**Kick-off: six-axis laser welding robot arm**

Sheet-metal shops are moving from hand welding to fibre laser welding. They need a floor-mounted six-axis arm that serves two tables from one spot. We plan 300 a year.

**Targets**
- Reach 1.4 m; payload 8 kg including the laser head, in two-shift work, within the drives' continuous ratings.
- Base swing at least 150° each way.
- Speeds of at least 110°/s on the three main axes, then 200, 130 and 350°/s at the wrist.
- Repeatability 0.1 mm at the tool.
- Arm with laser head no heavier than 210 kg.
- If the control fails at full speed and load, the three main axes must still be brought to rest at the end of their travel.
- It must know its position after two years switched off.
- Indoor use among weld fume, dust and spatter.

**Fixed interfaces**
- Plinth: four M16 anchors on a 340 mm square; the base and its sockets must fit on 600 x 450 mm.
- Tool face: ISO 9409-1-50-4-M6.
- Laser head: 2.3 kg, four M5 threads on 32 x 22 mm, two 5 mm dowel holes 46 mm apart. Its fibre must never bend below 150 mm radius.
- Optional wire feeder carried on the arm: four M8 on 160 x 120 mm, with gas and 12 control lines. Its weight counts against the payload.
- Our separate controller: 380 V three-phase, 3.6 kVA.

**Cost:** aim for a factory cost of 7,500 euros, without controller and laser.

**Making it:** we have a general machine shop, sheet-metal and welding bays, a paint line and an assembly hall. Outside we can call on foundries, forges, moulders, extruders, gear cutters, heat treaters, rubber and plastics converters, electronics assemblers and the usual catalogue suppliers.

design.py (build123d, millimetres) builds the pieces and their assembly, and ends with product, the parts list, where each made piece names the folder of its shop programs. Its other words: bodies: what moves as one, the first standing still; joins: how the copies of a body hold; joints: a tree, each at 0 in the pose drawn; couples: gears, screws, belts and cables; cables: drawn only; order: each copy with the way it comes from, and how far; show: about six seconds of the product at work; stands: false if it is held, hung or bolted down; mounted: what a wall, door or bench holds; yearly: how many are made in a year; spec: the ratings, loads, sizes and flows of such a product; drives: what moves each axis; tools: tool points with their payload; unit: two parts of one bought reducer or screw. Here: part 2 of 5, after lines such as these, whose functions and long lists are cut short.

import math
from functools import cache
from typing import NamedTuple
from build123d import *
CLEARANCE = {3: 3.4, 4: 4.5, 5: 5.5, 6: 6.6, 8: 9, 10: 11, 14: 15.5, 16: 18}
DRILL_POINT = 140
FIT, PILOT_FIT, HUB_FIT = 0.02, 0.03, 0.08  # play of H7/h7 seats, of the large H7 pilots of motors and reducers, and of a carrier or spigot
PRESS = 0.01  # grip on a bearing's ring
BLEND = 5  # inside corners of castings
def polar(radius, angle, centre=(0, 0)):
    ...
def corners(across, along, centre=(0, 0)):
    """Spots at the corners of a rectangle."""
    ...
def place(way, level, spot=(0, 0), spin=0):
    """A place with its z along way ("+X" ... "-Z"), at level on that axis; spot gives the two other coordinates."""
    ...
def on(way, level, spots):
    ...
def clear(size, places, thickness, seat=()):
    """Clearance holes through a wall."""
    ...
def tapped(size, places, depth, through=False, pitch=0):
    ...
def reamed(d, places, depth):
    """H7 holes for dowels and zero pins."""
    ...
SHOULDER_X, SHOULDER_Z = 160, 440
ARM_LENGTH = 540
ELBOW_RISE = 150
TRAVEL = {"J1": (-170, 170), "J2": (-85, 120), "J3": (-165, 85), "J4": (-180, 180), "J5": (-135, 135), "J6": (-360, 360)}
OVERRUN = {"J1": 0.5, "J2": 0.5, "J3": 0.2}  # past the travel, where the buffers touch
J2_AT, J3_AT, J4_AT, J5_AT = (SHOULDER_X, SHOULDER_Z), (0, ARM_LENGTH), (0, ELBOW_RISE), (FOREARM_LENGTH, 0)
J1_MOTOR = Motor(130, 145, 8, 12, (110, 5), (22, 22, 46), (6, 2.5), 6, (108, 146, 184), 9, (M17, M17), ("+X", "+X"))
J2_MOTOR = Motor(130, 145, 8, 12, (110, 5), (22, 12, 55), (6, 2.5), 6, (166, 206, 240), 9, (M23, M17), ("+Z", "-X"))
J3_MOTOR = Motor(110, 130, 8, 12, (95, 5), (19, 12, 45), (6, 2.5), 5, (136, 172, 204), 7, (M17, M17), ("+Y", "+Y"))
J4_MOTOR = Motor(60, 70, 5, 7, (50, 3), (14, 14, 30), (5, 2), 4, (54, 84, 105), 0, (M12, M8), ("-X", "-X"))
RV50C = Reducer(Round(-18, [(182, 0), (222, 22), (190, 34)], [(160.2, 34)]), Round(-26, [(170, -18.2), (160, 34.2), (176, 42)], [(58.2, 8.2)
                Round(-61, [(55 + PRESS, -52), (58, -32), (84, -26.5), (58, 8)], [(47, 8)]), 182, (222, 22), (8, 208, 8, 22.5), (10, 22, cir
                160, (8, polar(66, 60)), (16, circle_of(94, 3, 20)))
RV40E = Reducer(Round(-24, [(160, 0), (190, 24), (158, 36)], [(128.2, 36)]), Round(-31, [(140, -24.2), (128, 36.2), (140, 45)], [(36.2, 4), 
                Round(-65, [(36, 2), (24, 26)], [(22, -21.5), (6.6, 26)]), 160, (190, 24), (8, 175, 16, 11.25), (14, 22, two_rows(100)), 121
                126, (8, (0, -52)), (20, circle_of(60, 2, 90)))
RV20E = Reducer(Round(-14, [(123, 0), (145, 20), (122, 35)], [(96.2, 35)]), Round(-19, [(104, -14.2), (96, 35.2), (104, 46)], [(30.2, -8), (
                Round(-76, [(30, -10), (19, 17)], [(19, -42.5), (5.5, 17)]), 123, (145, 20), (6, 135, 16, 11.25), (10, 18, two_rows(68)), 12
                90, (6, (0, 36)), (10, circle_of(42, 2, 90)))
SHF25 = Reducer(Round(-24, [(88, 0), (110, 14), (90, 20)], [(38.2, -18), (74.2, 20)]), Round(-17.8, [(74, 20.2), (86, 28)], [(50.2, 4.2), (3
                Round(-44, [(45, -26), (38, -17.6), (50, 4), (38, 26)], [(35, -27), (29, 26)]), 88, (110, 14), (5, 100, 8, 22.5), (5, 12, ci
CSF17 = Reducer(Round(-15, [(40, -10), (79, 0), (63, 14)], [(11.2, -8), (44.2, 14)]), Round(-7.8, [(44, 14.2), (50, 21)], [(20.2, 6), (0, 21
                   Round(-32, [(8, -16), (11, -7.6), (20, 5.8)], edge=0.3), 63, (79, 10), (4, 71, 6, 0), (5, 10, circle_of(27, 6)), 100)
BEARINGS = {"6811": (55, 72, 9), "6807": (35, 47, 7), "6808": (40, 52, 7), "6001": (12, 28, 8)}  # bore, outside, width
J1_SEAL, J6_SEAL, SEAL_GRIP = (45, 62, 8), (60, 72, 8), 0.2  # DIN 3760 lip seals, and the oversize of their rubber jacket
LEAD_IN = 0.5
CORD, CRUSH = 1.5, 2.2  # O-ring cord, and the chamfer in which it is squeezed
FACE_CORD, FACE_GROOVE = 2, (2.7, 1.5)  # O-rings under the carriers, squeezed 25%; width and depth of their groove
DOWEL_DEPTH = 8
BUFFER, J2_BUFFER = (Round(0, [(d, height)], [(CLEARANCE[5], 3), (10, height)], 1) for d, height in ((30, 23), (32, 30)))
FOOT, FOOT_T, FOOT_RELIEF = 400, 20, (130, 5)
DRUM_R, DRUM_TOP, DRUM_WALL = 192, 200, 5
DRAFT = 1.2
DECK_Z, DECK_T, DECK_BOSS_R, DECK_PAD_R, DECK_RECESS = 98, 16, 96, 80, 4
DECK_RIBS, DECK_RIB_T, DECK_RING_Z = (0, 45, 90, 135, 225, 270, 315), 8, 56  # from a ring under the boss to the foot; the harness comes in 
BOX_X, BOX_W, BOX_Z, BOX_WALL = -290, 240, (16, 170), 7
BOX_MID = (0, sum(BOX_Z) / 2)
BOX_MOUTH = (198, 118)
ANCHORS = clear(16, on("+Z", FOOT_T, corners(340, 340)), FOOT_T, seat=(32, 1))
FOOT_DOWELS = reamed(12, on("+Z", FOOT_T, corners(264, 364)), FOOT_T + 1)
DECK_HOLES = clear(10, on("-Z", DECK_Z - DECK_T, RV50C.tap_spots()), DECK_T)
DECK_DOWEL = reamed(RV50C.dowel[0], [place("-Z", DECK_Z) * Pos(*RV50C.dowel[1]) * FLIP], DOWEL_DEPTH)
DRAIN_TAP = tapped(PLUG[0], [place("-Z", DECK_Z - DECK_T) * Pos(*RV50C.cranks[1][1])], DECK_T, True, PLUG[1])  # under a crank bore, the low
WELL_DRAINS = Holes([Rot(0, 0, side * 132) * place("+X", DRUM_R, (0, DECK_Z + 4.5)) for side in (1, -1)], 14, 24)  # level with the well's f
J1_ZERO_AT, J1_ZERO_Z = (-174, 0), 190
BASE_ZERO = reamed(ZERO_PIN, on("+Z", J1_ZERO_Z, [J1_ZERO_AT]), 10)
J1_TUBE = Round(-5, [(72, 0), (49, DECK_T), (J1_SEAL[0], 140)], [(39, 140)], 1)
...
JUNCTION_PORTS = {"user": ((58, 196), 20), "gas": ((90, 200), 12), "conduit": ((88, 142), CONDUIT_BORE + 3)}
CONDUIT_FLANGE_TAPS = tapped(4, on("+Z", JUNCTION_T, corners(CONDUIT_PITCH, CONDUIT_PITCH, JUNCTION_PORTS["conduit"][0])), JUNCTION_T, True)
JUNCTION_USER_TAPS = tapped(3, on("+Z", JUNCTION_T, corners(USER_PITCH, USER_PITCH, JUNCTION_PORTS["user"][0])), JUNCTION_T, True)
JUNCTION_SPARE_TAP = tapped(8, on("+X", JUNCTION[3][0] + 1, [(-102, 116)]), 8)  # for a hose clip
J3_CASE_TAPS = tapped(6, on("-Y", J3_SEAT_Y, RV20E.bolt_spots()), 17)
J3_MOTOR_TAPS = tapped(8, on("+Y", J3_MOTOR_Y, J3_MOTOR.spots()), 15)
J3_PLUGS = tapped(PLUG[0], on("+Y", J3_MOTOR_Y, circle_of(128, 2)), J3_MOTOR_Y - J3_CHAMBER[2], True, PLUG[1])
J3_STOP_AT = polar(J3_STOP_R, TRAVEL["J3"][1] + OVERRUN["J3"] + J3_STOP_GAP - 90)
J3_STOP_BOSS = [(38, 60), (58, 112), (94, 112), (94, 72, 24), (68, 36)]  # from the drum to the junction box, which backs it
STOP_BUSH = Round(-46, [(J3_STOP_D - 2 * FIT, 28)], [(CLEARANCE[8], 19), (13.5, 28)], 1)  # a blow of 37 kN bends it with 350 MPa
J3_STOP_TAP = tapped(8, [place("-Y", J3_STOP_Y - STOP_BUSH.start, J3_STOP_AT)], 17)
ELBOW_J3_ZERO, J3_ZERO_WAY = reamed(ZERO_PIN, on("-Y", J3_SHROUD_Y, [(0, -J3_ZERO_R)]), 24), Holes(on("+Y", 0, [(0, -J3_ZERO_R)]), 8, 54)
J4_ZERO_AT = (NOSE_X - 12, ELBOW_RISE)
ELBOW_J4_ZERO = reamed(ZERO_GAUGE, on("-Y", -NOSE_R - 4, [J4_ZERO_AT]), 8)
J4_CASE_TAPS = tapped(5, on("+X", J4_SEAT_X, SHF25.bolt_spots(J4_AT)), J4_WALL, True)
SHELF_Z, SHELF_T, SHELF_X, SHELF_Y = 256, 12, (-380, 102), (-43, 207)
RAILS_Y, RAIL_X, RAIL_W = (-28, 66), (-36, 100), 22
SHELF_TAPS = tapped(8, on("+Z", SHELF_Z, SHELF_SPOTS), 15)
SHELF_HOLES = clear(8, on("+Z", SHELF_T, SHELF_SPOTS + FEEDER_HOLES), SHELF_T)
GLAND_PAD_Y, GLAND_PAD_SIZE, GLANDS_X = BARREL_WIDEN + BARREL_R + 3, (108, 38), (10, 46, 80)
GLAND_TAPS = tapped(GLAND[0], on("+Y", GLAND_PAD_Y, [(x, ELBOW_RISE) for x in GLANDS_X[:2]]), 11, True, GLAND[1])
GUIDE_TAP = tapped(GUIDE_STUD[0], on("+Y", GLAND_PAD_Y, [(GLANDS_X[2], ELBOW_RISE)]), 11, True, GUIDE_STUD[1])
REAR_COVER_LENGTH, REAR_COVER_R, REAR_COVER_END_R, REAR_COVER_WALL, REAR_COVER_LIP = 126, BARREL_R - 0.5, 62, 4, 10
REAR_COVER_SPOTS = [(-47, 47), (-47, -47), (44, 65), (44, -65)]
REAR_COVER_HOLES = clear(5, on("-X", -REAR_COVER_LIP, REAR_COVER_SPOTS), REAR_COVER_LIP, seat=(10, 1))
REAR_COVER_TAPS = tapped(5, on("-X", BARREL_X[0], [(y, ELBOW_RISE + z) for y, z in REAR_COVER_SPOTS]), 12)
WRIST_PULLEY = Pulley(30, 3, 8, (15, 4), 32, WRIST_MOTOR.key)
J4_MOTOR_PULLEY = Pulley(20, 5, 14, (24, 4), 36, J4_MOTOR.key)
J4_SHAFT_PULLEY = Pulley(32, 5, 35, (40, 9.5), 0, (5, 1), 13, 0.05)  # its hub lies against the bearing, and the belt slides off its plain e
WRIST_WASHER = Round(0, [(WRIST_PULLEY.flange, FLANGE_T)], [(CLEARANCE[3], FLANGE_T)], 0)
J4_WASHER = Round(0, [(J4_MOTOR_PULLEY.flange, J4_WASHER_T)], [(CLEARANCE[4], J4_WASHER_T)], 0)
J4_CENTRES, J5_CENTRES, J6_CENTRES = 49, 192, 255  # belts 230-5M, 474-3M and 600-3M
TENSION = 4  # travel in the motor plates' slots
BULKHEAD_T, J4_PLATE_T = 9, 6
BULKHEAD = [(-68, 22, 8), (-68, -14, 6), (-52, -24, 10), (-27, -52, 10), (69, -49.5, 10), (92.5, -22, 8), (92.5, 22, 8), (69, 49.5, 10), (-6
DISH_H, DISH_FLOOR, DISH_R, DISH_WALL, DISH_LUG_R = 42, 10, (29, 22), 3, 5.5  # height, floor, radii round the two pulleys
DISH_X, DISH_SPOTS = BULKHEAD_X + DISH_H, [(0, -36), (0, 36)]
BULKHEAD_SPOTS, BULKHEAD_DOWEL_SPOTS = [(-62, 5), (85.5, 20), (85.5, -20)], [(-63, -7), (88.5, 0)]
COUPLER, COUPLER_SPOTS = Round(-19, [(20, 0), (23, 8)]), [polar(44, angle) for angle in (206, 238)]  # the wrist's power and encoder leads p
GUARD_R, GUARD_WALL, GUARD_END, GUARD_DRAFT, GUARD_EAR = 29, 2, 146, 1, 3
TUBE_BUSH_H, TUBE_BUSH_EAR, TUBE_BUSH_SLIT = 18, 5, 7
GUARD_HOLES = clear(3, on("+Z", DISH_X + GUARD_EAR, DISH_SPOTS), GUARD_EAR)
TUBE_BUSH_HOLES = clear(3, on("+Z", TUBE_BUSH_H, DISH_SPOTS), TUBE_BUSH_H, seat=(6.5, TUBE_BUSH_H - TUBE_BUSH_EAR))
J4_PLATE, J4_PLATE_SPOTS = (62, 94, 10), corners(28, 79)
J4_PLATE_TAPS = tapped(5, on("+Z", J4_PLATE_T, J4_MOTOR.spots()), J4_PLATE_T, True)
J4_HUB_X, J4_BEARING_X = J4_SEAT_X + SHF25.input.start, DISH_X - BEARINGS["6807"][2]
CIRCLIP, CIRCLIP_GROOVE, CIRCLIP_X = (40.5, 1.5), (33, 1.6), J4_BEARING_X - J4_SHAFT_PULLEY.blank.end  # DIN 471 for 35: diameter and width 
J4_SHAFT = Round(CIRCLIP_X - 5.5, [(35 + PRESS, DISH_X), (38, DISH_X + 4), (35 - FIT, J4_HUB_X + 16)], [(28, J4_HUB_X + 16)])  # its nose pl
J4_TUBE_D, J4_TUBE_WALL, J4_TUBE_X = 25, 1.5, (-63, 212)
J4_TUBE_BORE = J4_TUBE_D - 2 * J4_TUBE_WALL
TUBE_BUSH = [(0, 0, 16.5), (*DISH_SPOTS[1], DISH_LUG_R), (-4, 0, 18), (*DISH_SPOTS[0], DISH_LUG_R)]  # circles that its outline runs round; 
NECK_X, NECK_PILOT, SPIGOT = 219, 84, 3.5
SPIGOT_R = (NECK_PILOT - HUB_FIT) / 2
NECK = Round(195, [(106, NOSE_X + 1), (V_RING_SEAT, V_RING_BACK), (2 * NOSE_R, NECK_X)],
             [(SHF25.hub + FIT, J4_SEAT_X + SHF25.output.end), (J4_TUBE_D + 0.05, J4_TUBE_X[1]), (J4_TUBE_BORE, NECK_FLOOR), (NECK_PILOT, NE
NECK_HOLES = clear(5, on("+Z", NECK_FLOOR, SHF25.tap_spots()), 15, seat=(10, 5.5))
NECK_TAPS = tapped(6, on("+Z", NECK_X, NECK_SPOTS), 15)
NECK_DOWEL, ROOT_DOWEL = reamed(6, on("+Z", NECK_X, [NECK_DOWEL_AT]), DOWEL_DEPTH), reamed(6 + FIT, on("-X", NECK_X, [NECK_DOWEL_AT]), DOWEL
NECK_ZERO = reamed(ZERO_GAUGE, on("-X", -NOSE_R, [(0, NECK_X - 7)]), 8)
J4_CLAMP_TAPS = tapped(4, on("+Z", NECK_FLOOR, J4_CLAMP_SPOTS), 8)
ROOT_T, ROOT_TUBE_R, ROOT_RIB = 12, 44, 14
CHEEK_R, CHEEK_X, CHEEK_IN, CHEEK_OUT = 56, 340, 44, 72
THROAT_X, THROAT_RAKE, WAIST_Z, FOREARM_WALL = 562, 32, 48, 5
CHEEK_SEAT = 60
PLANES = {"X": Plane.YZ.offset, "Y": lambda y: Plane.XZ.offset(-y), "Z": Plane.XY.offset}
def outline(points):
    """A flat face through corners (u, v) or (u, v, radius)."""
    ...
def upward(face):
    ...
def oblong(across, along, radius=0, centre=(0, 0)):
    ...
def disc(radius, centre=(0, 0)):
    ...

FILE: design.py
def wrap(circles, grow=0):
    """The face inside a band laid anticlockwise round circles (u, v, radius)."""
    circles = [(u, v, r + grow) for u, v, r in circles]
    pairs = list(zip(circles, circles[1:] + circles[:1]))
    leave = [math.degrees(math.atan2(b[1] - a[1], b[0] - a[0]) - math.acos((a[2] - b[2]) / math.dist(a[:2], b[:2]))) for a, b in pairs]
    edges = []
    for (a, b), arrive, angle in zip(pairs, leave[-1:] + leave[:-1], leave):
        edges.append(Edge.make_three_point_arc(*(polar(a[2], t, a) for t in (arrive, arrive + (angle - arrive) % 360 / 2, angle))))
        edges.append(Edge.make_line(polar(a[2], angle, a), polar(b[2], angle, b)))
    return Face(Wire(edges))


def at_level(axis, level, sketch):
    return PLANES[axis](level).location * sketch


def prism(axis, start, end, sketch, edge=0, taper=0):
    """A sketch extruded along an axis from start to end; edge rounds the far end."""
    way = Vector(*[(end > start) * 2 - 1 if name == axis else 0 for name in "XYZ"])
    face = at_level(axis, start, sketch)
    with BuildPart() as body:
        extrude(face if face.normal_at().dot(way) > 0 else -face, abs(end - start), taper=taper)
        if edge:
            fillet(body.faces().sort_by(Axis((0, 0, 0), way))[-1].edges(), edge)
    return body.part


def drafted(axis, parting, ends, sketch, edge=0):
    """A sketch extruded both ways from a mould's parting, with draft."""
    halves = [prism(axis, parting, end, sketch, edge, DRAFT) for end in ends]
    return halves[0] + halves[1:]


def lean(height):
    """How far a drafted wall leans over this height."""
    return abs(height) * math.tan(math.radians(DRAFT))


def grown_by(face, by):
    return upward(Face(face.outer_wire().offset_2d(by)))


def cut(*bodies):
    add(list(bodies), mode=Mode.SUBTRACT)


def blend(piece, body, radius=BLEND, where=lambda at: True):
    """Adds a body to the piece that is being built, with a fillet in the corners where the two meet."""
    add(body)
    seam = [edge for edge in piece.edges(Select.NEW) if where(edge @ 0.5)]
    fillet(sorted(seam, key=lambda edge: (-round(edge.length), tuple(edge @ 0.5))), radius)


def drill(*patterns):
    """Takes the holes out of the piece that is being built, with the drill's point."""
    cutters = []
    for holes in patterns:
        point = holes.core / 2 / math.tan(math.radians(DRILL_POINT / 2))
        mouth = [(holes.seat[0] / 2, 0.5), (holes.seat[0] / 2, -holes.seat[1]), (holes.d / 2, -holes.seat[1])] if holes.seat else [(holes.d / 2, 0.5)]
        side = [(0, 0.5), *mouth, (holes.d / 2, -holes.depth), (holes.core / 2, -holes.depth), (holes.core / 2, -holes.drilled), (0, -holes.drilled - point)]
        cutter = Solid.revolve(Face(Wire.make_polygon([(r, 0, z) for r, z in dict.fromkeys(side)])), 360, Axis.Z)
        cutters += [spot * cutter for spot in holes.places]
    cut(*cutters)


class Bore(NamedTuple):
    """A machined seat, with a chamfer at its mouth."""
    place: Location
    d: float
    depth: float
    chamfer: float = LEAD_IN


def bore(*seats):
    for seat in seats:
        r, c = seat.d / 2, seat.chamfer
        side = [(0, 0), (r + c, 0), (r, -c), (r, -seat.depth), (0, -seat.depth)]
        cut(seat.place * Solid.revolve(Face(Wire.make_polygon([(u, 0, z) for u, z in dict.fromkeys(side)])), 360, Axis.Z))


def groove(seat, ring):
    """Cuts an O-ring's groove in the floor of a seat."""
    width, depth = FACE_GROOVE
    cut(seat.place * prism("Z", -seat.depth, -seat.depth - depth, disc(ring / 2 + width) - disc(ring / 2)))


def keyway(shaft, key):
    """The section of a hub's keyway, toward +x."""
    return oblong(shaft / 2 + key[1] + 0.3, key[0] + FIT, centre=((shaft / 2 + key[1] + 0.3) / 2, 0))


def key_body(shaft, key, start, end):
    """A DIN 6885 key with round ends, standing out toward +x."""
    return prism("X", shaft / 2 - key[0] + key[1] if key[0] < 5 else shaft / 2 - 2, shaft / 2 + key[1], wrap([(0, start + key[0] / 2, key[0] / 2), (0, end - key[0] / 2, key[0] / 2)]))


def flank(module, teeth, backlash, steps=4):
    """Radius and half angle (degrees) of an involute tooth, from its root to its tip."""
    pitch, involute = module * teeth / 2, lambda angle: math.tan(angle) - angle
    base, root = pitch * math.cos(math.radians(20)), pitch - 1.25 * module
    half = (math.pi * module / 2 - backlash) / (2 * pitch) + involute(math.radians(20))
    radii = [max(base, root) + (pitch + module - max(base, root)) * k / steps for k in range(steps + 1)]
    return [(r, math.degrees(half - involute(math.acos(min(base / r, 1))))) for r in ([root] if root < base else []) + radii]


def spur(teeth):
    """The outline of a spur gear that has a tooth on +x."""
    side, edges = flank(GEAR_MODULE, teeth, BACKLASH), []
    for k in range(teeth):
        rise, fall, after = ([Vector(polar(r, 360 * n / teeth + way * a)) for r, a in side] for n, way in ((k, -1), (k, 1), (k + 1, -1)))
        edges += [Edge.make_spline(rise), Edge.make_line(rise[-1], fall[-1]), Edge.make_spline(fall), Edge.make_line(fall[0], after[0])]
    return Face(Wire(edges))


# ---------------------------------------------------------------- base

BASE_BORES = [Bore(place("+Z", DECK_Z + DECK_RECESS), RV50C.hub + HUB_FIT, DECK_RECESS), Bore(place("-Z", DECK_Z - DECK_T), J1_TUBE_PILOT + 0.1, DECK_T + 1, CRUSH)]


def stop_foot(play=0):
    return oblong(STOP_BLOCK[0] + play, STOP_FOOT[0] + play, STOP_FOOT[2] + play / 2)


@cache
def base_outside():
    well = DRUM_R - DRUM_WALL - lean(DRUM_TOP - FOOT_T)
    with BuildPart() as base:
        add(prism("Z", FOOT_T - 1, DRUM_TOP, disc(DRUM_R), taper=DRAFT))
        roof = oblong(-BOX_X - 120, BOX_W, 6, ((BOX_X - 120) / 2 - 3.5, 0))
        add(prism("Z", BOX_Z[0], BOX_Z[1], roof, 6, DRAFT) & prism("X", BOX_X, 0, oblong(FOOT, FOOT)))
        blend(base, prism("Z", FOOT_T, 0, oblong(FOOT, FOOT, 8), taper=DRAFT), where=lambda at: at.Z > FOOT_T - 0.1)
        cut(*[Rot(0, 0, turn) * prism("X", -FOOT, FOOT, outline([(-FOOT_RELIEF[0] / 2 - 8, -1), (FOOT_RELIEF[0] / 2 + 8, -1), (FOOT_RELIEF[0] / 2, FOOT_RELIEF[1]), (-FOOT_RELIEF[0] / 2, FOOT_RELIEF[1])])) for turn in (0, 90)])
        cut(prism("Z", DRUM_TOP + 1, DECK_Z - 2, disc(well), 8, DRAFT))
        add(prism("Z", DECK_Z - 6, DECK_Z + DECK_RECESS, disc(DECK_BOSS_R), taper=5))
        add(prism("Z", DECK_Z - 6, J1_ZERO_Z, wrap([(*J1_ZERO_AT, 10), (-well - 1, 6, 4), (-well - 1, -6, 4)]), taper=DRAFT))  # takes the zero pin
    return base.part


@cache
def base_room():
    """Under the ribbed deck and inside the connector box"""
    under, wall = DECK_Z - DECK_T + 2, DRUM_R - DRUM_WALL - 1
    rib = outline([(DECK_BOSS_R - 4, under + 1), (DECK_BOSS_R - 4, DECK_RING_Z), (wall - 24, FOOT_T - 8, 30), (wall + 2, FOOT_T - 8), (wall + 2, under + 1)])
    with BuildPart() as room:
        add(prism("Z", -10, under, disc(wall), 8, DRAFT))
        cut(prism("Z", under, under - 2, disc(DECK_PAD_R)), prism("Z", under, DECK_RING_Z, disc(DECK_BOSS_R + 2) - disc(DECK_BOSS_R - DECK_RIB_T), 2, DRAFT))
        cut(*[Rot(0, 0, angle) * prism("Y", -DECK_RIB_T / 2, DECK_RIB_T / 2, rib) for angle in DECK_RIBS])
        add(prism("X", BOX_X - 10, BOX_X + 14, oblong(*BOX_MOUTH, 10, BOX_MID)))
        inner = prism("X", BOX_X + 14, -140, oblong(BOX_W - 2 * BOX_WALL - 6, BOX_Z[1] - BOX_Z[0] - 2 * BOX_WALL, 8, BOX_MID))
        boss = [prism("Z", BOX_Z[1], BOX_Z[1] - STOP_BOSS[2], oblong(*size, 5, (STOP_BLOCK_X, 0)), 4) for size in (STOP_BOSS[:2], (20, BOX_W))]
        add(inner - prism("Z", 0, DRUM_TOP, disc(DRUM_R - 1)) - boss)
        add(prism("X", -200, -160, oblong(110, 52, 12, (0, BOX_Z[0] + BOX_WALL + 27))))
    return room.part


def make_base():
    with BuildPart() as base:
        add(base_outside())
        cut(base_room(), prism("Z", BOX_Z[1], STOP_BLOCK_Z, Pos(STOP_BLOCK_X, 0) * stop_foot(0.1)))
        bore(*BASE_BORES)
        groove(BASE_BORES[0], RV50C.ring)
        drill(ANCHORS, FOOT_DOWELS, DECK_HOLES, DECK_DOWEL, DRAIN_TAP, WELL_DRAINS, BASE_ZERO, J1_TUBE_TAPS, PANEL_TAPS, STOP_BLOCK_TAPS, BASE_EARTH_TAP, HARNESS_HOLDER_HOLES)
    return base.part


def panel_sketch():
    with BuildSketch() as plate:
        RectangleRounded(*PANEL, 6)
        with Locations(*HAN_AT):
            RectangleRounded(*HAN_CUT, 2, mode=Mode.SUBTRACT)
        for at, d in (*PANEL_PORTS.values(), (BATTERY_AT, BATTERY_HOLDER.outside[0][0])):
            with Locations(at):
                Circle(d / 2 + 0.2, mode=Mode.SUBTRACT)
        with Locations(*PANEL_SPOTS):
            Circle(PANEL_HOLES.d / 2, mode=Mode.SUBTRACT)
    return plate.sketch


def make_connector_plate():
    with BuildPart() as plate:
        extrude(panel_sketch(), PANEL_T)
        drill(HAN_TAPS, PANEL_USER_TAPS, EARTH_TAP, STANDOFF_TAPS, BATTERY_TAPS)
    return plate.part


def make_battery_board():
    with BuildPart() as board:
        with BuildSketch():
            Rectangle(*BOARD)
            with Locations(*BOARD_SPOTS):
                Circle(BOARD_HOLE / 2, mode=Mode.SUBTRACT)
        extrude(amount=BOARD_T)
    return board.part


def make_j1_cable_tube():
    with BuildPart() as tube:
        revolve(J1_TUBE.section(), Axis.Z)
        drill(J1_TUBE_HOLES)
    return tube.part


def make_j1_liner():
    r, bell = LINER.inside[0][0] / 2, LINER.end
    with BuildPart() as liner:
        revolve(LINER.section(), Axis.Z)
        revolve(Plane.XZ.location * (oblong(bell, bell, centre=(r + bell / 2, bell / 2)) - disc(bell, (r + bell, 0))), Axis.Z, mode=Mode.SUBTRACT)
    return liner.part


def stop_block_plan():
    """Its sides lie flat against the buffers."""
    gap = math.radians(180 - TRAVEL["J1"][1] - OVERRUN["J1"])
    half = lambda u: -(STOP_BLOCK_X + u) * math.tan(gap) - (DOG_W / 2 + BUFFER.end) / math.cos(gap)
    return outline([(u, side * half(u), 2) for u, side in corners(STOP_BLOCK[0], 2)])


def make_stop_block():
    with BuildPart() as block:
        extrude(stop_foot(), STOP_FOOT[1])
        extrude(stop_block_plan(), STOP_BLOCK[1])
        drill(STOP_BLOCK_HOLES)
    return block.part


# ---------------------------------------------------------------- turret

J1_CASE_BORE = Bore(place("-Z", SKIRT_Z), RV50C.pilot + PILOT_FIT, 22, CRUSH)
J1_BEARING_FLOOR = J1_BEARING_Z + BEARINGS["6811"][2] + J1_BEARING_FLOAT
J1_BEARING_BORE = Bore(place("-Z", J1_BEARING_Z - 1), BEARINGS["6811"][1] + FIT, J1_BEARING_FLOOR - J1_BEARING_Z + 1, 1)
J1_SEAL_BORES = [Bore(place("-Z", J1_BEARING_FLOOR), J1_SEAL[1], J1_SEAL_Z + J1_SEAL[2] - J1_BEARING_FLOOR), Bore(place("-Z", J1_SEAL_Z + J1_SEAL[2]), 52, 5, 0)]
J1_MOTOR_BORES = [Bore(place("+Z", PAD_Z, J1_MOTOR_AT), J1_MOTOR.pilot[0] + PILOT_FIT, 6, CRUSH), Bore(place("+Z", PAD_Z - 6, J1_MOTOR_AT), PINION_ROOM, PAD_Z - 6 - PINION_ROOM_Z, 0)]
J2_CASE_BORE = Bore(place("-Y", J2_SEAT_Y, J2_AT), RV40E.pilot + PILOT_FIT, J2_CHAMBER[1] - J2_SEAT_Y + 1, CRUSH)

J2_MOTOR_BORE = Bore(place("+Y", J2_MOTOR_Y, J2_AT), J2_MOTOR.pilot[0] + PILOT_FIT, J2_MOTOR_Y - J2_CHAMBER[2] + 1, CRUSH)
J2_SEAT_R, J2_PAD_R = 104, 92


def bowl_section(z, x, nose, inset):
    """The round back, two straight flanks and the nose. The back's arc is parted at the same angles in every section, so that the loft doesn't twist."""
    back, nose = BOWL_R - lean(z - BOWL_NOSE[0][0]) - inset, nose - inset
    flank = math.degrees(math.acos((back - nose) / x))
    arcs = [(back, (0, 0), flank, 68), (back, (0, 0), 68, 292), (back, (0, 0), 292, 360 - flank), (nose, (x, 0), -flank, flank)]
    edges = [Edge.make_three_point_arc(*(polar(r, angle, centre) for angle in (a, (a + b) / 2, b))) for r, centre, a, b in arcs]
    return at_level("Z", z, Face(Wire([*edges[:3], Edge.make_line(edges[2] @ 1, edges[3] @ 0), edges[3], Edge.make_line(edges[3] @ 1, edges[0] @ 0)])))


def bowl(inset):
    with BuildPart() as body:
        loft([bowl_section(*row, inset) for row in BOWL_NOSE])
    return body.part


def motor_pad():
    return oblong(J1_MOTOR.frame, J1_MOTOR.frame, 25, J1_MOTOR_AT)


def stop_face(end, radius):
    """A point of the face that a J2 buffer meets at the rear (0) or the front (1) end of the travel."""
    side = 2 * end - 1
    angle = 90 - TRAVEL["J2"][end] - side * OVERRUN["J2"]
    return polar(J2_STOP_W / 2 + J2_BUFFER.end, angle - side * 90, polar(radius, angle, J2_AT))


def pedestal(inset=0):
    """The side of the box under the drum, which the bowl's nose closes in front."""
    if inset:
        return outline([(PEDESTAL_X + 6 + inset, FLOOR_Z, 5), (300, FLOOR_Z), (300, 322), (PEDESTAL_X + 1 + inset, 364, 4)])
    return outline([(PEDESTAL_X + 6, FLOOR_Z - 4), (300, FLOOR_Z - 4), (300, 400), (PEDESTAL_X, 400)])


@cache
def turret_outside():
    far, reach = 2 * RIM_R, J2_STOP_REACH
    rear, front = ([stop_face(end, r) for r in (100, reach)] for end in (0, 1))
    with BuildPart() as walls:
        add(bowl(0))
        blend(walls, prism("Z", RIM_Z + 6, PEAK_Z, oblong(70, 140, 8, (REAR_WALL_X + 35, 0)), taper=DRAFT), 20, lambda at: at.Y > 60 and FLOOR_Z < at.Z < PEAK_Z - 1)
        cut(prism("X", -far, far, outline([(NEAR_WALL_Y, RIM_Z), (NEAR_WALL_Y + lean(SHOULDER_Z - RIM_Z), SHOULDER_Z), (-far, SHOULDER_Z), (-far, RIM_Z)])))
        cut(bowl(BOWL_WALL) & prism("Y", NEAR_WALL_IN, far, oblong(2 * far, 3 * far)))
        cut(prism("Z", RIM_Z, SHOULDER_Z, outline([(-140, NEAR_WALL_IN), (-140, 60), (REAR_WALL_X + 8, 60, 6), (REAR_WALL_X + 8, NEAR_WALL_IN, 6)])))
        cut(prism("Y", -far, 18, outline([*NEAR_TOP, (300, 500), (-220, 500)])), prism("Y", 18, far, outline([*FAR_TOP, (300, 500), (-220, 500)])) - prism("X", SHOULDER_X - 20, far, outline(NOSE_RAMP)))
        add(prism("Y", NEAR_WALL_IN - 2, PEDESTAL_Y, pedestal()) & bowl(BOWL_WALL / 2))
        # the cradle with its two stops, the ledge that braces it, and the cable box
        cradle = [(138, 204), (176, 204), (180, 262, 40), (front[1][0] - 5, front[1][1] - 8, 6), (*front[1], 2), front[0], rear[0], (*rear[1], 2), (2, 340), (80, 268), (138, 303)]
        add(prism("Y", NEAR_WALL_IN, BUTTRESS_Y, outline(cradle)))
        add([prism("Y", NEAR_WALL_IN, NEAR_WALL_IN + 8, outline([(6, 352), (PEDESTAL_X + 4, 330), rear[0], rear[1]])), prism("Y", NEAR_WALL_IN, NEAR_WALL_IN + 8, outline([(204, 288), *cradle[3:6]]))])
        (x0, z0), (x1, z1) = LEDGE
        add(prism("Y", NEAR_WALL_Y + 8, -RIM_R, outline([(x0, z0), (x1, z1), (x1, z1 + LEDGE_T), (x0, z0 + LEDGE_T)])) & prism("Z", RIM_Z, SHOULDER_Z, outline(LEDGE_PLAN)))
        add(prism("Y", NEAR_WALL_Y + 8, -106, outline([(x0, z0 + 1), (104, z0 + 1), (104, z0 + (104 - x0) * (z1 - z0) / (x1 - x0) + 4)])))
        add(prism("Y", NEAR_WALL_Y + 8, CABLE_BOX_Y + 3, outline(CABLE_BOX)))
    with BuildPart() as turret:
        rim = outline([(0, SKIRT_Z), (SKIRT_R, SKIRT_Z), (SKIRT_R + 2, RIM_Z, 8), (RIM_R, RIM_Z, 4), (RIM_R, FLOOR_Z, 5), (0, FLOOR_Z)])
        revolve(Plane.XZ.location * rim, Axis.Z)
        add(walls.part)
        cove = outline([(BOWL_R - 2, FLOOR_Z - 1), (BOWL_R + 2 * BOWL_COVE, FLOOR_Z - 1), (BOWL_R, FLOOR_Z + 0.5, BOWL_COVE), (BOWL_R - 2, FLOOR_Z + 2 * BOWL_COVE)])
        add(Rot(0, 0, -18) * Solid.revolve(Plane.XZ.location * cove, 176, Axis.Z))
        add(prism("Z", RIM_Z + 1, PINION_ROOM_Z - 8, disc(PINION_ROOM / 2 + 10, J1_MOTOR_AT), 6, DRAFT))
        add(prism("Z", RIM_Z + 1, ROOF_Z, oblong(126, 120, 22, (0, J1_MOTOR_AT[1] + 1)), taper=5))
        add(prism("Z", RIM_Z + 6, FLOOR_Z + 44, oblong(12, 30, 3, (REAR_WALL_X + 3, NEAR_WALL_Y + 19)), 2, DRAFT))
        # shoulder
        add(prism("Y", J2_SEAT_Y + 1, J2_MOTOR_Y - 4, disc(J2_DRUM_R, J2_AT), 10))
        swing = outline([J2_AT, rear[0], stop_face(0, reach + 6), (0, 500), (320, 500), stop_face(1, reach + 20), front[0]])
        cut(prism("Y", J2_SEAT_Y + 1, -100, disc(J2_DRUM_R - 1, J2_AT)), prism("Y", J2_SEAT_Y + 1, -100, swing))
        add(prism("Y", J2_SEAT_Y + 2, J2_SEAT_Y, disc(J2_SEAT_R, J2_AT)))
        add(prism("Y", J2_MOTOR_Y - 5, J2_MOTOR_Y, disc(J2_PAD_R, J2_AT)))
        width, height, start, end = J2_LUG
        add(prism("Z", SHOULDER_Z + J2_DRUM_R - 4, SHOULDER_Z + J2_DRUM_R + height, oblong(width, end - start, 3, (SHOULDER_X, (start + end) / 2)), 3, DRAFT))
        add(prism("Y", *J2_BEAD_Y, disc(12, polar(J2_DRUM_R - 6, J2_BEAD_ANGLE, J2_AT)), 8))
        # faces of the cable box, lifting bosses and pads
        add(prism("Y", CABLE_BOX_Y + 4, CABLE_BOX_Y, outline(CABLE_COVER)))
        add(OUTLET * prism("Z", -8, 0, oblong(*OUTLET_PLATE, 3)))
        cut(OUTLET * prism("Z", 0, 30, oblong(OUTLET_PLATE[0] + 4, OUTLET_PLATE[1] + 4, 5)))
        (far_eye, far_z), (near_eye, near_z), (rear_eye, rear_z) = EYES
        add([prism("Z", FLOOR_Z - 1, z, disc(16 + lean(z - FLOOR_Z), eye), taper=DRAFT) for eye, z in ((far_eye, far_z), (rear_eye, rear_z))])
        add(J1_CLAMP_AT * prism("Z", FLOOR_Z - 1 - J1_CLAMP_Z, 0, oblong(*J1_CLAMP_BOSS), taper=DRAFT))
        corbel = outline([(NEAR_WALL_IN - 6, near_z), (NEAR_WALL_IN - 6, 346), (NEAR_WALL_IN + 2, 346), (near_eye[1] + 18, near_z - 32), (near_eye[1] + 18, near_z)])
        add(prism("Z", near_z, 340, wrap([(*near_eye, 16), (near_eye[0] + 4, NEAR_WALL_IN + 10, 16)])) & prism("X", -far, far, corbel) - prism("Y", J2_SEAT_Y - 1, -100, swing))
        add(prism("Z", 330, PEAK_Z, oblong(*WALL_PAD), 2, DRAFT))
        add([prism("Z", FLOOR_Z - 1, PAD_Z, sketch) for sketch in (motor_pad(), disc(45), disc(10, tuple(J1_PLUGS.places[0].position)[:2]))])
    return turret.part


@cache
def turret_rooms():
    """Gear chamber, shoulder grease room, pedestal and cable box"""
    with BuildPart() as gears:
        add(prism("Z", SKIRT_Z - 10, ROOF_Z, disc(RV50C.pilot / 2 - 3), 3))
        cut(prism("Z", ROOF_Z, J1_BEARING_Z - 1, disc(44)))
        add(prism("Z", ROOF_Z - 10, PAD_Z + 10, disc(23)))
    with BuildPart() as shoulder:
        add(prism("Y", J2_SEAT_Y - 10, J2_CHAMBER[1], disc(RV40E.pilot / 2 - 3, J2_AT)))
        add(prism("Y", *J2_CHAMBER[1:], disc(J2_CHAMBER[0], J2_AT), 6) - [prism("Y", J2_CHAMBER[2] + 1, J2_CHAMBER[2] - 10, disc(10, spot)) for spot in J2_MOTOR.spots(J2_AT)])
        add(prism("Y", 0, J2_MOTOR_Y + 10, disc(J2_MOTOR.pilot[0] / 2 - 3, J2_AT)))
        add(prism("Y", J2_BEAD_Y[0] - 9, J2_BEAD_Y[1] + 2, disc(12, polar(J2_CHAMBER[0] - 7, J2_BEAD_ANGLE, J2_AT)), 4))  # keeps the wall even behind the bead
    with BuildPart() as hollow:
        add(prism("Y", NEAR_WALL_IN, PEDESTAL_Y - PEDESTAL_WALL, pedestal(PEDESTAL_WALL), 5) & bowl(BOWL_WALL + 2))
        haunch = outline([(0, -60), (J2_DRUM_R + 16, -60), (J2_DRUM_R + 16, NEAR_WALL_IN - 1), (J2_DRUM_R - 1, -30, 12), (J2_DRUM_R - 1, 30), (0, 30)])
        cut(Pos(SHOULDER_X, 0, SHOULDER_Z) * Rot(0, -90, 0) * Solid.revolve(haunch, 360, Axis.Y))
        add(prism("Y", 0, PEDESTAL_Y + 10, oblong(*PEDESTAL_WINDOW)))
    with BuildPart() as box:
        add(prism("Y", CABLE_BOX_Y - 10, NEAR_WALL_IN + 2, outline(CABLE_BOX_ROOM)))
        add(prism("Y", CABLE_BOX_Y + 16, NEAR_WALL_Y, outline([(-128, FLOOR_Z, 6), (-14, FLOOR_Z, 6), (20, 240), (-60, 280), (-127, 276, 6)])))
        add(prism("Y", NEAR_WALL_Y, -98, outline([(-20, FLOOR_Z), (96, FLOOR_Z, 6), (96, 270, 6), (40, 266)]), 4))
        add(OUTLET * prism("Z", -20, 10, disc(27, OUTLET_BORE_AT)))
    return [room.part for room in (gears, shoulder, hollow, box)]


def make_turret():
    with BuildPart() as turret:
        add(turret_outside())
        cut(*turret_rooms())
        bore(J1_CASE_BORE, J1_BEARING_BORE, *J1_SEAL_BORES, *J1_MOTOR_BORES, J2_CASE_BORE, J2_MOTOR_BORE)
        drill(J1_CASE_TAPS, J1_MOTOR_TAPS, J1_PLUGS, J1_CLAMP_TAPS, J2_CASE_TAPS, J2_MOTOR_TAPS, J2_PLUGS, *EYE_TAPS, WALL_PAD_TAPS, CABLE_COVER_TAPS, OUTLET_TAPS, DOG_TAPS, RIM_DOWELS,
              TURRET_CLAMP_HOLES, TURRET_J1_ZERO, TURRET_J2_ZERO)
    return turret.part


def make_j1_pinion():
    with BuildPart() as pinion:
        extrude(spur(PINION_TEETH), PINION.end)
        cut(PINION.hollow())
        extrude(keyway(J1_MOTOR.shaft[0], J1_MOTOR.key), PINION.end, mode=Mode.SUBTRACT)
    return pinion.part


def make_j1_wheel():
    with BuildPart() as wheel:
        extrude(spur(WHEEL_TEETH), WHEEL.end)
        cut(WHEEL.hollow())
        drill(WHEEL_HOLES)
    return wheel.part


def turned(shape, *holes):
    with BuildPart() as piece:
        revolve(shape.section(), Axis.Z)
        if holes:
            drill(*holes)
    return piece.part


def pierced(sketch, *holes):
    """A flat outline less round holes, each given as (spots, diameter)."""
    with BuildSketch() as plate:
        add(sketch)
        for spots, d in holes:
            with Locations(*spots):
                Circle(d / 2, mode=Mode.SUBTRACT)
    return plate.sketch


def make_pinion_washer():
    return turned(END_WASHER)


def make_cable_box_cover():
    with BuildPart() as cover:
        extrude(pierced(outline(CABLE_COVER), (CABLE_COVER_SPOTS, CABLE_COVER_HOLES.d)), COVER_T)
    return cover.part


def make_conduit_plate():
    with BuildPart() as plate:
        extrude(pierced(oblong(*OUTLET_PLATE, 3), (OUTLET_SPOTS, OUTLET_HOLES.d), ([OUTLET_BORE_AT], FITTING_THREAD + 0.4)), OUTLET_T)
    return plate.part


def dog_nose():
    return oblong(DOG_LENGTH, DOG_W, 3, (DOG_X + DOG_LENGTH / 2, 0))


def dog_plan():
    bar, tip, side, half = DOG_X + DOG_BAR[0], DOG_X + DOG_LENGTH, DOG_BAR[1] / 2, DOG_W / 2
    return outline([(DOG_X, -side, 3), (bar, -side, 3), (bar, -half, 6), (tip, -half, 3), (tip, half, 3), (bar, half, 6), (bar, side, 3), (DOG_X, side, 3)])


def make_stop_dog():
    with BuildPart() as dog:
        extrude(dog_plan(), -DOG_BAR[2])
        extrude(dog_nose(), -DOG_H)
        drill(DOG_HOLES, DOG_DOWELS, DOG_BUFFER_TAP)
    return dog.part


def make_stop_bush():
    return turned(STOP_BUSH)


# ---------------------------------------------------------------- lower arm

J2_HUB_BORE = Bore(place("+Y", CUP_Y), RV40E.hub + HUB_FIT, CUP_Y - J2_HUB_Y)
J3_HUB_BORE = Bore(place("+Y", ARM_IN, J3_AT), RV20E.hub + HUB_FIT, ARM_IN - J3_HUB_Y)
DISC_UNDERSIDE = Bore(place("-Z", 0), 0, 0)


def arm_plan(inset=0):
    with BuildSketch() as plan:
        Circle(HUB_R - inset)
        with Locations(J3_AT):
            Circle(TOP_HUB_R - inset)
        low, high = (w / 2 - inset for w in SHANK_W)
        Polygon((-low, 0), (low, 0), (high, ARM_LENGTH), (-high, ARM_LENGTH), align=None)
        fillet(plan.vertices().filter_by_position(Axis.Y, 20, ARM_LENGTH - 5), 80 + inset)
    return plan.sketch.face()


def arm_side(inset=0):
    """All that lies inside the sloping outer face."""
    face = [(y + inset, z, 200) for z, y in ARM_SIDE]
    return prism("X", -2 * HUB_R, 2 * HUB_R, outline([face[0][:2], *face[1:-1], face[-1][:2], (0, ARM_SIDE[-1][0]), (0, ARM_SIDE[0][0])]))


def notch(side):
    """Guides a striker, and leaves its pad room to bulge."""
    return oblong(NOTCH_DEPTH, STRIKER[1] + 1, NOTCH_R, (side * (NOTCH_X + NOTCH_DEPTH / 2), STRIKER_AT[1]))


@cache
def arm_outside():
    with BuildPart() as arm:
        add(prism("Y", ARM_PARTING, ARM_OUT - 2, arm_plan(), taper=DRAFT))
        add(arm_side(), mode=Mode.INTERSECT)
        crown = arm.faces().filter_by(lambda face: face.normal_at().Y < -0.9)
        fillet([edge for face in crown for edge in face.edges() if edge.geom_type != GeomType.LINE or abs(edge.tangent_at(0.5).X) < 0.9], 6)
        add(prism("Y", ARM_PARTING, ARM_IN, arm_plan(), taper=DRAFT))
        add(prism("Y", ARM_IN - 1, SKIRT_Y, disc(HUB_R - 1.5), taper=DRAFT))
        cut(prism("Y", SKIRT_Y + 1, CUP_Y, disc(CUP_R + 1), 2, 2))
        add(prism("Y", ARM_IN - 1, ARM_LUG_Y, oblong(J2_STOP_W + 2 * lean(ARM_IN - J2_STOP_Y), ARM_LUG_Z[1] - ARM_LUG_Z[0], 2, (0, sum(ARM_LUG_Z) / 2)), taper=DRAFT))
        for start, end in RIB_POCKETS:
            half = SHANK_W[0] / 2 + (SHANK_W[1] - SHANK_W[0]) / 2 * end / ARM_LENGTH - ARM_WALL
            pocket = prism("Y", ARM_IN + 1, RIB_POCKET_Y, oblong(2 * half, end - start, 10, (0, (start + end) / 2)), 5, 3)
            cut(pocket - prism("Y", RIB_POCKET_Y - 1, SPINE_Y, oblong(SPINE_W + 8, 2 * ARM_LENGTH), 6, 12))
    return arm.part


@cache
def arm_room():
    """The hollow from hub to hub, which runs up into the spine, and its two windows."""
    start, end = RIB_POCKETS[0][0], RIB_POCKETS[-1][1]
    with BuildPart() as room:
        add(prism("Y", ARM_OUT, ARM_FLOOR, arm_plan(ARM_WALL), 4))
        add(arm_side(ARM_WALL - 1), mode=Mode.INTERSECT)
        add(prism("Y", ARM_FLOOR - 1, SPINE_Y - ARM_WALL, oblong(SPINE_W - ARM_WALL, end - start, 12, (0, (start + end) / 2)), 4, 12))
        add([prism("Y", ARM_FLOOR - 4, ARM_OUT - 10, wrap(window), taper=-1) for window in (J2_WINDOW, J3_WINDOW)])
        cut(prism("Y", ARM_FLOOR + 1, ARM_FLOOR - ARM_EARTH_BOSS[1], disc(ARM_EARTH_BOSS[0] / 2, ARM_EARTH_AT)))
        cut(*[prism("Y", ARM_FLOOR + 1, ARM_FLOOR - 6, grown_by(notch(side), 7), 3) for side in (1, -1)])
    return room.part


def make_lower_arm():
    with BuildPart() as arm:
        add(arm_outside())
        cut(arm_room(), *[prism("Y", ARM_IN + 1, ARM_IN - NOTCH_DEPTH, notch(side)) for side in (1, -1)])
        bore(J2_HUB_BORE, J3_HUB_BORE, J2_DISC.seat, J3_DISC.seat)
        groove(J2_HUB_BORE, RV40E.ring)
        groove(J3_HUB_BORE, RV20E.ring)
        drill(J2_HUB_HOLES, J3_HUB_HOLES, J2_HUB_DOWEL, J3_HUB_DOWEL, HUB_PORTS, *ARM_ZEROS, *HOLDER_HOLES, ARM_EARTH_TAP, ARM_BUFFER_TAP, STRIKER_TAPS)
    return arm.part


def hub_disc(hub):
    with BuildPart() as plate:
        extrude(pierced(disc(hub.d / 2), (hub.reducer.tap_spots(), hub.holes.d)), HUB_DISC_T)
        groove(DISC_UNDERSIDE, hub.ring)
        drill(DISC_PLUG)
    return plate.part


def make_j2_hub_disc():
    return hub_disc(J2_DISC)


def make_j3_hub_disc():
    return hub_disc(J3_DISC)


def stop_pad_plan():
    return oblong(*STOP_PAD, 1)


def make_stop_pad():
    with BuildPart() as pad:
        extrude(stop_pad_plan(), STOP_PAD_T)
        drill(STOP_PAD_HOLES)
    return pad.part


def striker_plan():
    return oblong(*STRIKER, 2)


def make_stop_striker():
    with BuildPart() as striker:
        extrude(striker_plan(), STRIKER_T)
        drill(STRIKER_HOLES)
    return striker.part


# ---------------------------------------------------------------- elbow

J3_CASE_BORES = [Bore(place("-Y", J3_SHROUD_Y), RV20E.flange[0] + 3, J3_SEAT_Y - J3_SHROUD_Y), Bore(place("-Y", J3_SEAT_Y), RV20E.pilot + PILOT_FIT, J3_CHAMBER[1] - J3_SEAT_Y + 1, CRUSH)]
J3_MOTOR_BORE = Bore(place("+Y", J3_MOTOR_Y), J3_MOTOR.pilot[0] + PILOT_FIT, J3_MOTOR_Y - J3_CHAMBER[2] + 1, CRUSH)
J4_CASE_BORES = [Bore(place("+X", NOSE_X, J4_AT), SHF25.flange[0] + 2, NOSE_X - J4_SEAT_X), Bore(place("+X", J4_SEAT_X, J4_AT), SHF25.pilot + FIT, J4_WALL + 1)]
J3_STOP_SEAT = Bore(place("-Y", J3_STOP_Y, J3_STOP_AT), J3_STOP_D, -STOP_BUSH.start)
BULKHEAD_TAPS = tapped(5, on("-X", BARREL_X[0], [(y, ELBOW_RISE + z) for y, z in BULKHEAD_SPOTS]), 12)
BARREL_DOWELS = reamed(4, on("-X", BARREL_X[0], [(y, ELBOW_RISE + z) for y, z in BULKHEAD_DOWEL_SPOTS]), DOWEL_DEPTH)
BULKHEAD_HOLES, BULKHEAD_DOWELS = clear(5, on("+Z", BULKHEAD_T, BULKHEAD_SPOTS), BULKHEAD_T), reamed(4 + FIT, on("+Z", BULKHEAD_T, BULKHEAD_DOWEL_SPOTS), BULKHEAD_T + 1)
BULKHEAD_PLATE_TAPS = tapped(5, on("+Z", BULKHEAD_T, [(J4_CENTRES + u, v) for u, v in J4_PLATE_SPOTS]), BULKHEAD_T, True)
GUARD_TAPS, TUBE_BUSH_TAPS = tapped(3, on("+Z", DISH_H, DISH_SPOTS), 9), tapped(3, on("-Z", 0, DISH_SPOTS), 9)
TUBE_BUSH_BORES = [Bore(place("-Z", 0), J4_TUBE_D + 0.4, 10, 1), Bore(place("+Z", TUBE_BUSH_H), J4_TUBE_BORE - 1, TUBE_BUSH_H - 9, 2)]  # one carries the tube's tail, the other hides its edge from the leads

COUPLER_TAPS = tapped(COUPLER.outside[0][0], on("+Z", BULKHEAD_T, COUPLER_SPOTS), BULKHEAD_T, True, 1.5)
BULKHEAD_BORES = [Bore(place("+Z", DISH_H), BEARINGS["6807"][1] - PRESS, BEARINGS["6807"][2]), Bore(place("+Z", DISH_H - BEARINGS["6807"][2]), 43, DISH_FLOOR - BEARINGS["6807"][2] + 1, 0)]


def barrel(radius, height=ELBOW_RISE):
    """Its far circle is smaller by the draft."""
    return wrap([(0, height, radius), (BARREL_WIDEN, height, radius - lean(BARREL_WIDEN))])


def junction_box():
    with BuildPart() as box:
        add(prism("Y", JUNCTION_BACK, JUNCTION_Y, grown_by(outline(JUNCTION), lean(JUNCTION_Y - JUNCTION_BACK)), taper=DRAFT))
        fillet(box.faces().sort_by(Axis.Y)[-1].edges(), 3.5)
    return box.part


@cache
def elbow_outside():
    """The mould parts at y = 0."""
    with BuildPart() as elbow:
        add(prism("X", *BARREL_X, barrel(BARREL_R), 16))
        add(prism("X", BARREL_X[1] - 40, NOSE_X, disc(NOSE_R, J4_AT)))
        blend(elbow, drafted("Y", 0, WEB_Y, outline(WEB), 3))
        blend(elbow, junction_box())
        for y in RAILS_Y:
            blend(elbow, prism("Z", ELBOW_RISE + 40, SHELF_Z, oblong(RAIL_X[1] - RAIL_X[0], RAIL_W, 8, (sum(RAIL_X) / 2, y))), 4)
        blend(elbow, prism("Y", GLAND_PAD_Y - 10, GLAND_PAD_Y, oblong(*GLAND_PAD_SIZE, 12, (GLANDS_X[1], ELBOW_RISE)), taper=DRAFT), 2)
        add([prism("Y", 0, end, disc(J3_DRUM_R), edge, DRAFT) for end, edge in ((J3_SHROUD_Y, 0), (J3_MOTOR_Y - 6, 5))])
        foot = J3_DRUM_R - lean(WEB_Y[0])
        cove = [(foot + r, WEB_Y[0] + y, *radius) for r, y, *radius in ((-5, 4), (-5, -12), (-1, -12), (1, 0, 8), (12, 0), (12, 4))]
        add(Solid.revolve(outline(cove), 360, Axis.Y) & prism("Y", 0, J3_SHROUD_Y, grown_by(outline(WEB), -3.5)))
        add(prism("Y", J3_MOTOR_Y - 8, J3_MOTOR_Y, disc(J3_PAD_R), taper=DRAFT))
        add(prism("Y", -20, J3_STOP_Y, outline(J3_STOP_BOSS), taper=DRAFT))
        # lugs for the zero pin and the zero gauge
        add(prism("Y", 0, J3_SHROUD_Y, wrap([(0, -J3_ZERO_R, 9), (0, 6 - J3_DRUM_R, 12)]), taper=DRAFT))
        add(prism("Y", -60, -NOSE_R - 4, oblong(20, 13, 2, J4_ZERO_AT), 1.5, DRAFT))
    return elbow.part


@cache
def elbow_room():
    """Barrel, junction box and grease room"""
    with BuildPart() as room:
        add(prism("X", BARREL_X[0] + 18, BARREL_X[1] - BARREL_WALL, barrel(BARREL_R - BARREL_WALL), 10))
        add(prism("X", BARREL_X[0] - 10, BARREL_X[0] + 20, barrel(MOUTH_R)))
        add(prism("X", 60, J4_SEAT_X - J4_WALL, disc(NOSE_R - BARREL_WALL, J4_AT), 4))
        add(prism("X", 140, NOSE_X + 10, disc(SHF25.pilot / 2 - 3, J4_AT)))
        add(prism("X", J4_SEAT_X + 3, NOSE_X + 10, disc(SHF25.flange[0] / 2 - 2, J4_AT)))
        add(prism("Y", JUNCTION_Y - 10, -20, outline(JUNCTION_ROOM)))
        boss = prism("Z", -J3_DRUM_R, WEB_BOSS[1], wrap([(*WEB_SOCKET_AT, WEB_BOSS[0]), (WEB_SOCKET_AT[0], WEB_Y[1], WEB_BOSS[0])]), 6)
        add(prism("Y", WEB_Y[0] + 8, WEB_Y[1] - 8, outline(WEB_ROOM) - disc(J3_DRUM_R - 1)) - boss)
        cut(*[prism("Y", J3_STOP_Y, J3_STOP_Y + J3_STOP_SEAT.depth + floor, disc(radius, J3_STOP_AT), 4) for radius, floor in ((19, 6), (9, 26))])
        add(prism("Y", J3_SHROUD_Y - 10, J3_SEAT_Y - 3, disc(RV20E.flange[0] / 2 - 1.5)))
        add(prism("Y", J3_SEAT_Y - 5, J3_CHAMBER[1], disc(RV20E.pilot / 2 - 3)))
        add(prism("Y", *J3_CHAMBER[1:], disc(J3_CHAMBER[0]), 3) - [prism("Y", J3_CHAMBER[2] + 1, J3_CHAMBER[2] - 8, disc(10, spot)) for spot in J3_MOTOR.spots()])
        add(prism("Y", 0, J3_MOTOR_Y + 10, disc(J3_MOTOR.pilot[0] / 2 - 3)))
    return room.part


def make_elbow_housing():
    with BuildPart() as elbow:
        add(elbow_outside())
        cut(elbow_room())
        bore(*J3_CASE_BORES, J3_MOTOR_BORE, J3_STOP_SEAT, *J4_CASE_BORES)
        drill(J3_CASE_TAPS, J3_MOTOR_TAPS, J3_PLUGS, J3_STOP_TAP, J4_CASE_TAPS, JUNCTION_TAPS, JUNCTION_SPARE_TAP, SHELF_TAPS, GLAND_TAPS, GUIDE_TAP, REAR_COVER_TAPS, BULKHEAD_TAPS, BARREL_DOWELS,
              WEB_SOCKET, ELBOW_J3_ZERO, ELBOW_J4_ZERO)
        drill(J3_ZERO_WAY)
    return elbow.part


def rear_cover_body(inset, start=0):
    """The cup, less a wall of inset, with a flute down to each screw."""
    slope = (REAR_COVER_R - REAR_COVER_END_R) / REAR_COVER_LENGTH
    with BuildPart() as cup:
        ends = [(start, REAR_COVER_R - inset + start * slope, BARREL_WIDEN), (inset - REAR_COVER_LENGTH, REAR_COVER_END_R - inset + inset * slope, BARREL_WIDEN + 8)]
        loft([at_level("X", x, wrap([(0, 0, r), (wide, 0, r - lean(BARREL_WIDEN))])) for x, r, wide in ends])
        fillet(cup.faces().sort_by(Axis.X)[0].edges(), 10 - inset)
        foot = start + 1 if inset else -REAR_COVER_LIP
        cut(*[prism("X", foot, -REAR_COVER_LENGTH - 1, wrap([(y, z, 6 + inset), (1.2 * y, 1.2 * z, 7 + inset)]), taper=-1) for y, z in REAR_COVER_SPOTS])
    return cup.part


def make_elbow_rear_cover():
    with BuildPart() as cover:
        add(rear_cover_body(0))
        cut(rear_cover_body(REAR_COVER_WALL, 1))
        drill(REAR_COVER_HOLES)
    return cover.part


def make_junction_plate():
    with BuildPart() as plate:
        extrude(pierced(outline(JUNCTION), (JUNCTION_SPOTS, JUNCTION_HOLES.d), *(([at], d + 0.4) for at, d in JUNCTION_PORTS.values())), JUNCTION_T)
        drill(JUNCTION_USER_TAPS, CONDUIT_FLANGE_TAPS)
    return plate.part


def shelf_plan():
    return oblong(SHELF_X[1] - SHELF_X[0], SHELF_Y[1] - SHELF_Y[0], 4, (sum(SHELF_X) / 2, sum(SHELF_Y) / 2))


def make_feeder_shelf():
    with BuildPart() as shelf:
        extrude(shelf_plan(), SHELF_T)
        drill(SHELF_HOLES)
    return shelf.part


def dish_room():
    return wrap([(0, 0, DISH_R[0]), (J4_CENTRES, 0, DISH_R[1])])


def dish_plan():
    lower, upper = DISH_SPOTS
    return wrap([(0, 0, DISH_R[0] + DISH_WALL), (*lower, DISH_LUG_R), (J4_CENTRES, 0, DISH_R[1] + DISH_WALL), (*upper, DISH_LUG_R)])


def make_j4_bulkhead():
    with BuildPart() as plate:
        extrude(outline(BULKHEAD), BULKHEAD_T)
        extrude(dish_plan(), DISH_H)
        extrude(dish_room(), DISH_H - DISH_FLOOR, mode=Mode.SUBTRACT)
        bore(*BULKHEAD_BORES)
        drill(BULKHEAD_HOLES, BULKHEAD_DOWELS, BULKHEAD_PLATE_TAPS, GUARD_TAPS, TUBE_BUSH_TAPS, COUPLER_TAPS)
    return plate.part


def motor_plate_sketch(size, motor, spots, screw):
    with BuildSketch() as plate:
        RectangleRounded(*size)
        Circle(motor.pilot[0] / 2 + 0.15, mode=Mode.SUBTRACT)
        with Locations(*spots):
            SlotCenterToCenter(TENSION, CLEARANCE[screw], mode=Mode.SUBTRACT)
    return plate.sketch


def make_j4_motor_plate():
    with BuildPart() as plate:
        extrude(motor_plate_sketch(J4_PLATE, J4_MOTOR, J4_PLATE_SPOTS, 5), J4_PLATE_T)
        drill(J4_PLATE_TAPS)
    return plate.part


J4_KEYS_X = (CIRCLIP_X + 4, J4_HUB_X + 1)


def j4_key(start=0):
    return key_body(J4_SHAFT_PULLEY.shaft, J4_SHAFT_PULLEY.key, start, start + 14)


def make_j4_drive_shaft():
    with BuildPart() as shaft:
        revolve(J4_SHAFT.section(), Axis.Z)
        cut(*map(j4_key, J4_KEYS_X))
        cut(prism("Z", CIRCLIP_X, CIRCLIP_X - CIRCLIP_GROOVE[1], disc(CIRCLIP[0] / 2) - disc(CIRCLIP_GROOVE[0] / 2)))
    return shaft.part


def make_j4_guard():
    """Keeps the leads in the barrel off the shaft"""
    with BuildPart() as guard:
        add(prism("Z", DISH_X, GUARD_END, disc(GUARD_R), taper=GUARD_DRAFT))
        add(prism("Z", DISH_X, DISH_X + GUARD_EAR, wrap([(*spot, DISH_LUG_R) for spot in DISH_SPOTS])))
        cut(prism("Z", DISH_X, GUARD_END, disc(GUARD_R - GUARD_WALL), taper=GUARD_DRAFT))
        drill(GUARD_HOLES)
    return guard.part


def tube_bush_slit():
    return oblong(J4_TUBE_D, TUBE_BUSH_SLIT, TUBE_BUSH_SLIT / 2 - 0.1, (J4_TUBE_D / 2, 0))


def make_j4_tube_bush():
    """Bridges the dish; the leads go in sideways through its slit."""
    with BuildPart() as bush:
        extrude(wrap(TUBE_BUSH), TUBE_BUSH_H)
        bore(*TUBE_BUSH_BORES)
        extrude(tube_bush_slit(), TUBE_BUSH_H, mode=Mode.SUBTRACT)
        drill(TUBE_BUSH_HOLES)
    return bush.part


def make_j4_cable_tube():
    with BuildPart() as tube:
        with BuildSketch():
            Circle(J4_TUBE_D / 2)
            Circle(J4_TUBE_BORE / 2, mode=Mode.SUBTRACT)
        extrude(amount=J4_TUBE_X[1] - J4_TUBE_X[0])
    return tube.part


def pulley_teeth(size):
    with BuildSketch() as teeth:
        Circle(size.tip_d / 2)
        with PolarLocations(size.groove_r, size.teeth):
            Circle(size.groove[0] / 2, mode=Mode.SUBTRACT)
        fillet(teeth.vertices(), size.tip_round)
    return teeth.sketch


def pulley(size):
    with BuildPart() as wheel:
        revolve(size.blank.section(), Axis.Z)
        with BuildSketch(Plane.XY.offset(size.teeth_from)):
            Circle(size.tip_d / 2 + 1)
            add(pulley_teeth(size), mode=Mode.SUBTRACT)
        extrude(amount=size.width, mode=Mode.SUBTRACT)
        extrude(keyway(size.shaft, size.key), size.blank.end, mode=Mode.SUBTRACT)
    return wheel.part


def make_j4_motor_pulley():
    return pulley(J4_MOTOR_PULLEY)


def make_j4_shaft_pulley():
    return pulley(J4_SHAFT_PULLEY)


def make_wrist_pulley():
    return pulley(WRIST_PULLEY)


def make_j4_pulley_washer():
    return turned(J4_WASHER)


def make_wrist_pulley_washer():
    return turned(WRIST_WASHER)


# ---------------------------------------------------------------- forearm

CHEEK_BORES = [[Bore(place(way, side * CHEEK_OUT, J5_AT), 81, CHEEK_OUT - CHEEK_SEAT), Bore(place(way, side * CHEEK_SEAT, J5_AT), CSF17.pilot + FIT, CHEEK_SEAT - CHEEK_IN + 1)] for way, side in (("-Y", -1), ("+Y", 1))]


def make_j4_neck():
    return turned(NECK, NECK_HOLES, NECK_TAPS, NECK_DOWEL, NECK_ZERO, J4_CLAMP_TAPS)


def cheek(grow=0):
    return wrap([(CHEEK_X, 0, CHEEK_R), (*J5_AT, CHEEK_R)], grow)


def waist(half, high, radius):
    """A section across the forearm, which leans in from the mould's parting at z = 0."""
    top = half - lean(high)
    return outline([(half, 0), (top, high, radius), (-top, high, radius), (-half, 0), (-top, -high, radius), (top, -high, radius)])


def throat(inset=0):
    """All that lies behind the raked floor of the fork."""
    tip, rake = THROAT_X - 1.2 * inset, THROAT_RAKE * NOSE_R / WAIST_Z
    return prism("Y", -NOSE_R, NOSE_R, outline([(NECK_X, -NOSE_R), (tip - rake, -NOSE_R), (tip, 0, 30 - inset), (tip - rake, NOSE_R), (NECK_X, NOSE_R)]))


@cache
def forearm_outside():
    root = NECK_X + ROOT_T
    with BuildPart() as forearm:
        loft([at_level("X", x, waist(*size)) for x, *size in ((root - 1, ROOT_TUBE_R, ROOT_TUBE_R, 40), (CHEEK_X - 10, 58, WAIST_Z, 14))])
        add(prism("X", CHEEK_X - 10, THROAT_X, waist(58, WAIST_Z, 14)) & throat())
        fillet([edge for edge in forearm.edges().filter_by(Axis.Y) if edge.center().X > CHEEK_X and abs(edge.center().Z) > WAIST_Z - 1], 10)
        for side in (1, -1):
            blend(forearm, prism("Y", side * CHEEK_OUT, side * CHEEK_IN, cheek(), 6), 4)
        blend(forearm, prism("X", NECK_X, root, disc(NOSE_R), 3))
        add(prism("X", NECK_X - SPIGOT, NECK_X, disc(SPIGOT_R)))
        spine = outline([(root - 2, -70), (root + 8, -69, 6), (CHEEK_X + 40, -WAIST_Z + 2), (CHEEK_X + 40, WAIST_Z - 2), (root + 8, 69, 6), (root - 2, 70)])
        add(prism("Y", -ROOT_RIB, ROOT_RIB, spine) & prism("X", NECK_X, THROAT_X, waist(ROOT_RIB / 2 + 1, NOSE_R, 0)))
        add(drafted("Z", 0, (ROOT_RIB / 2, -ROOT_RIB / 2), outline([(root - 2, -70), (CHEEK_X - 40, -66), (CHEEK_X - 40, 66), (root - 2, 70)])))
    return forearm.part
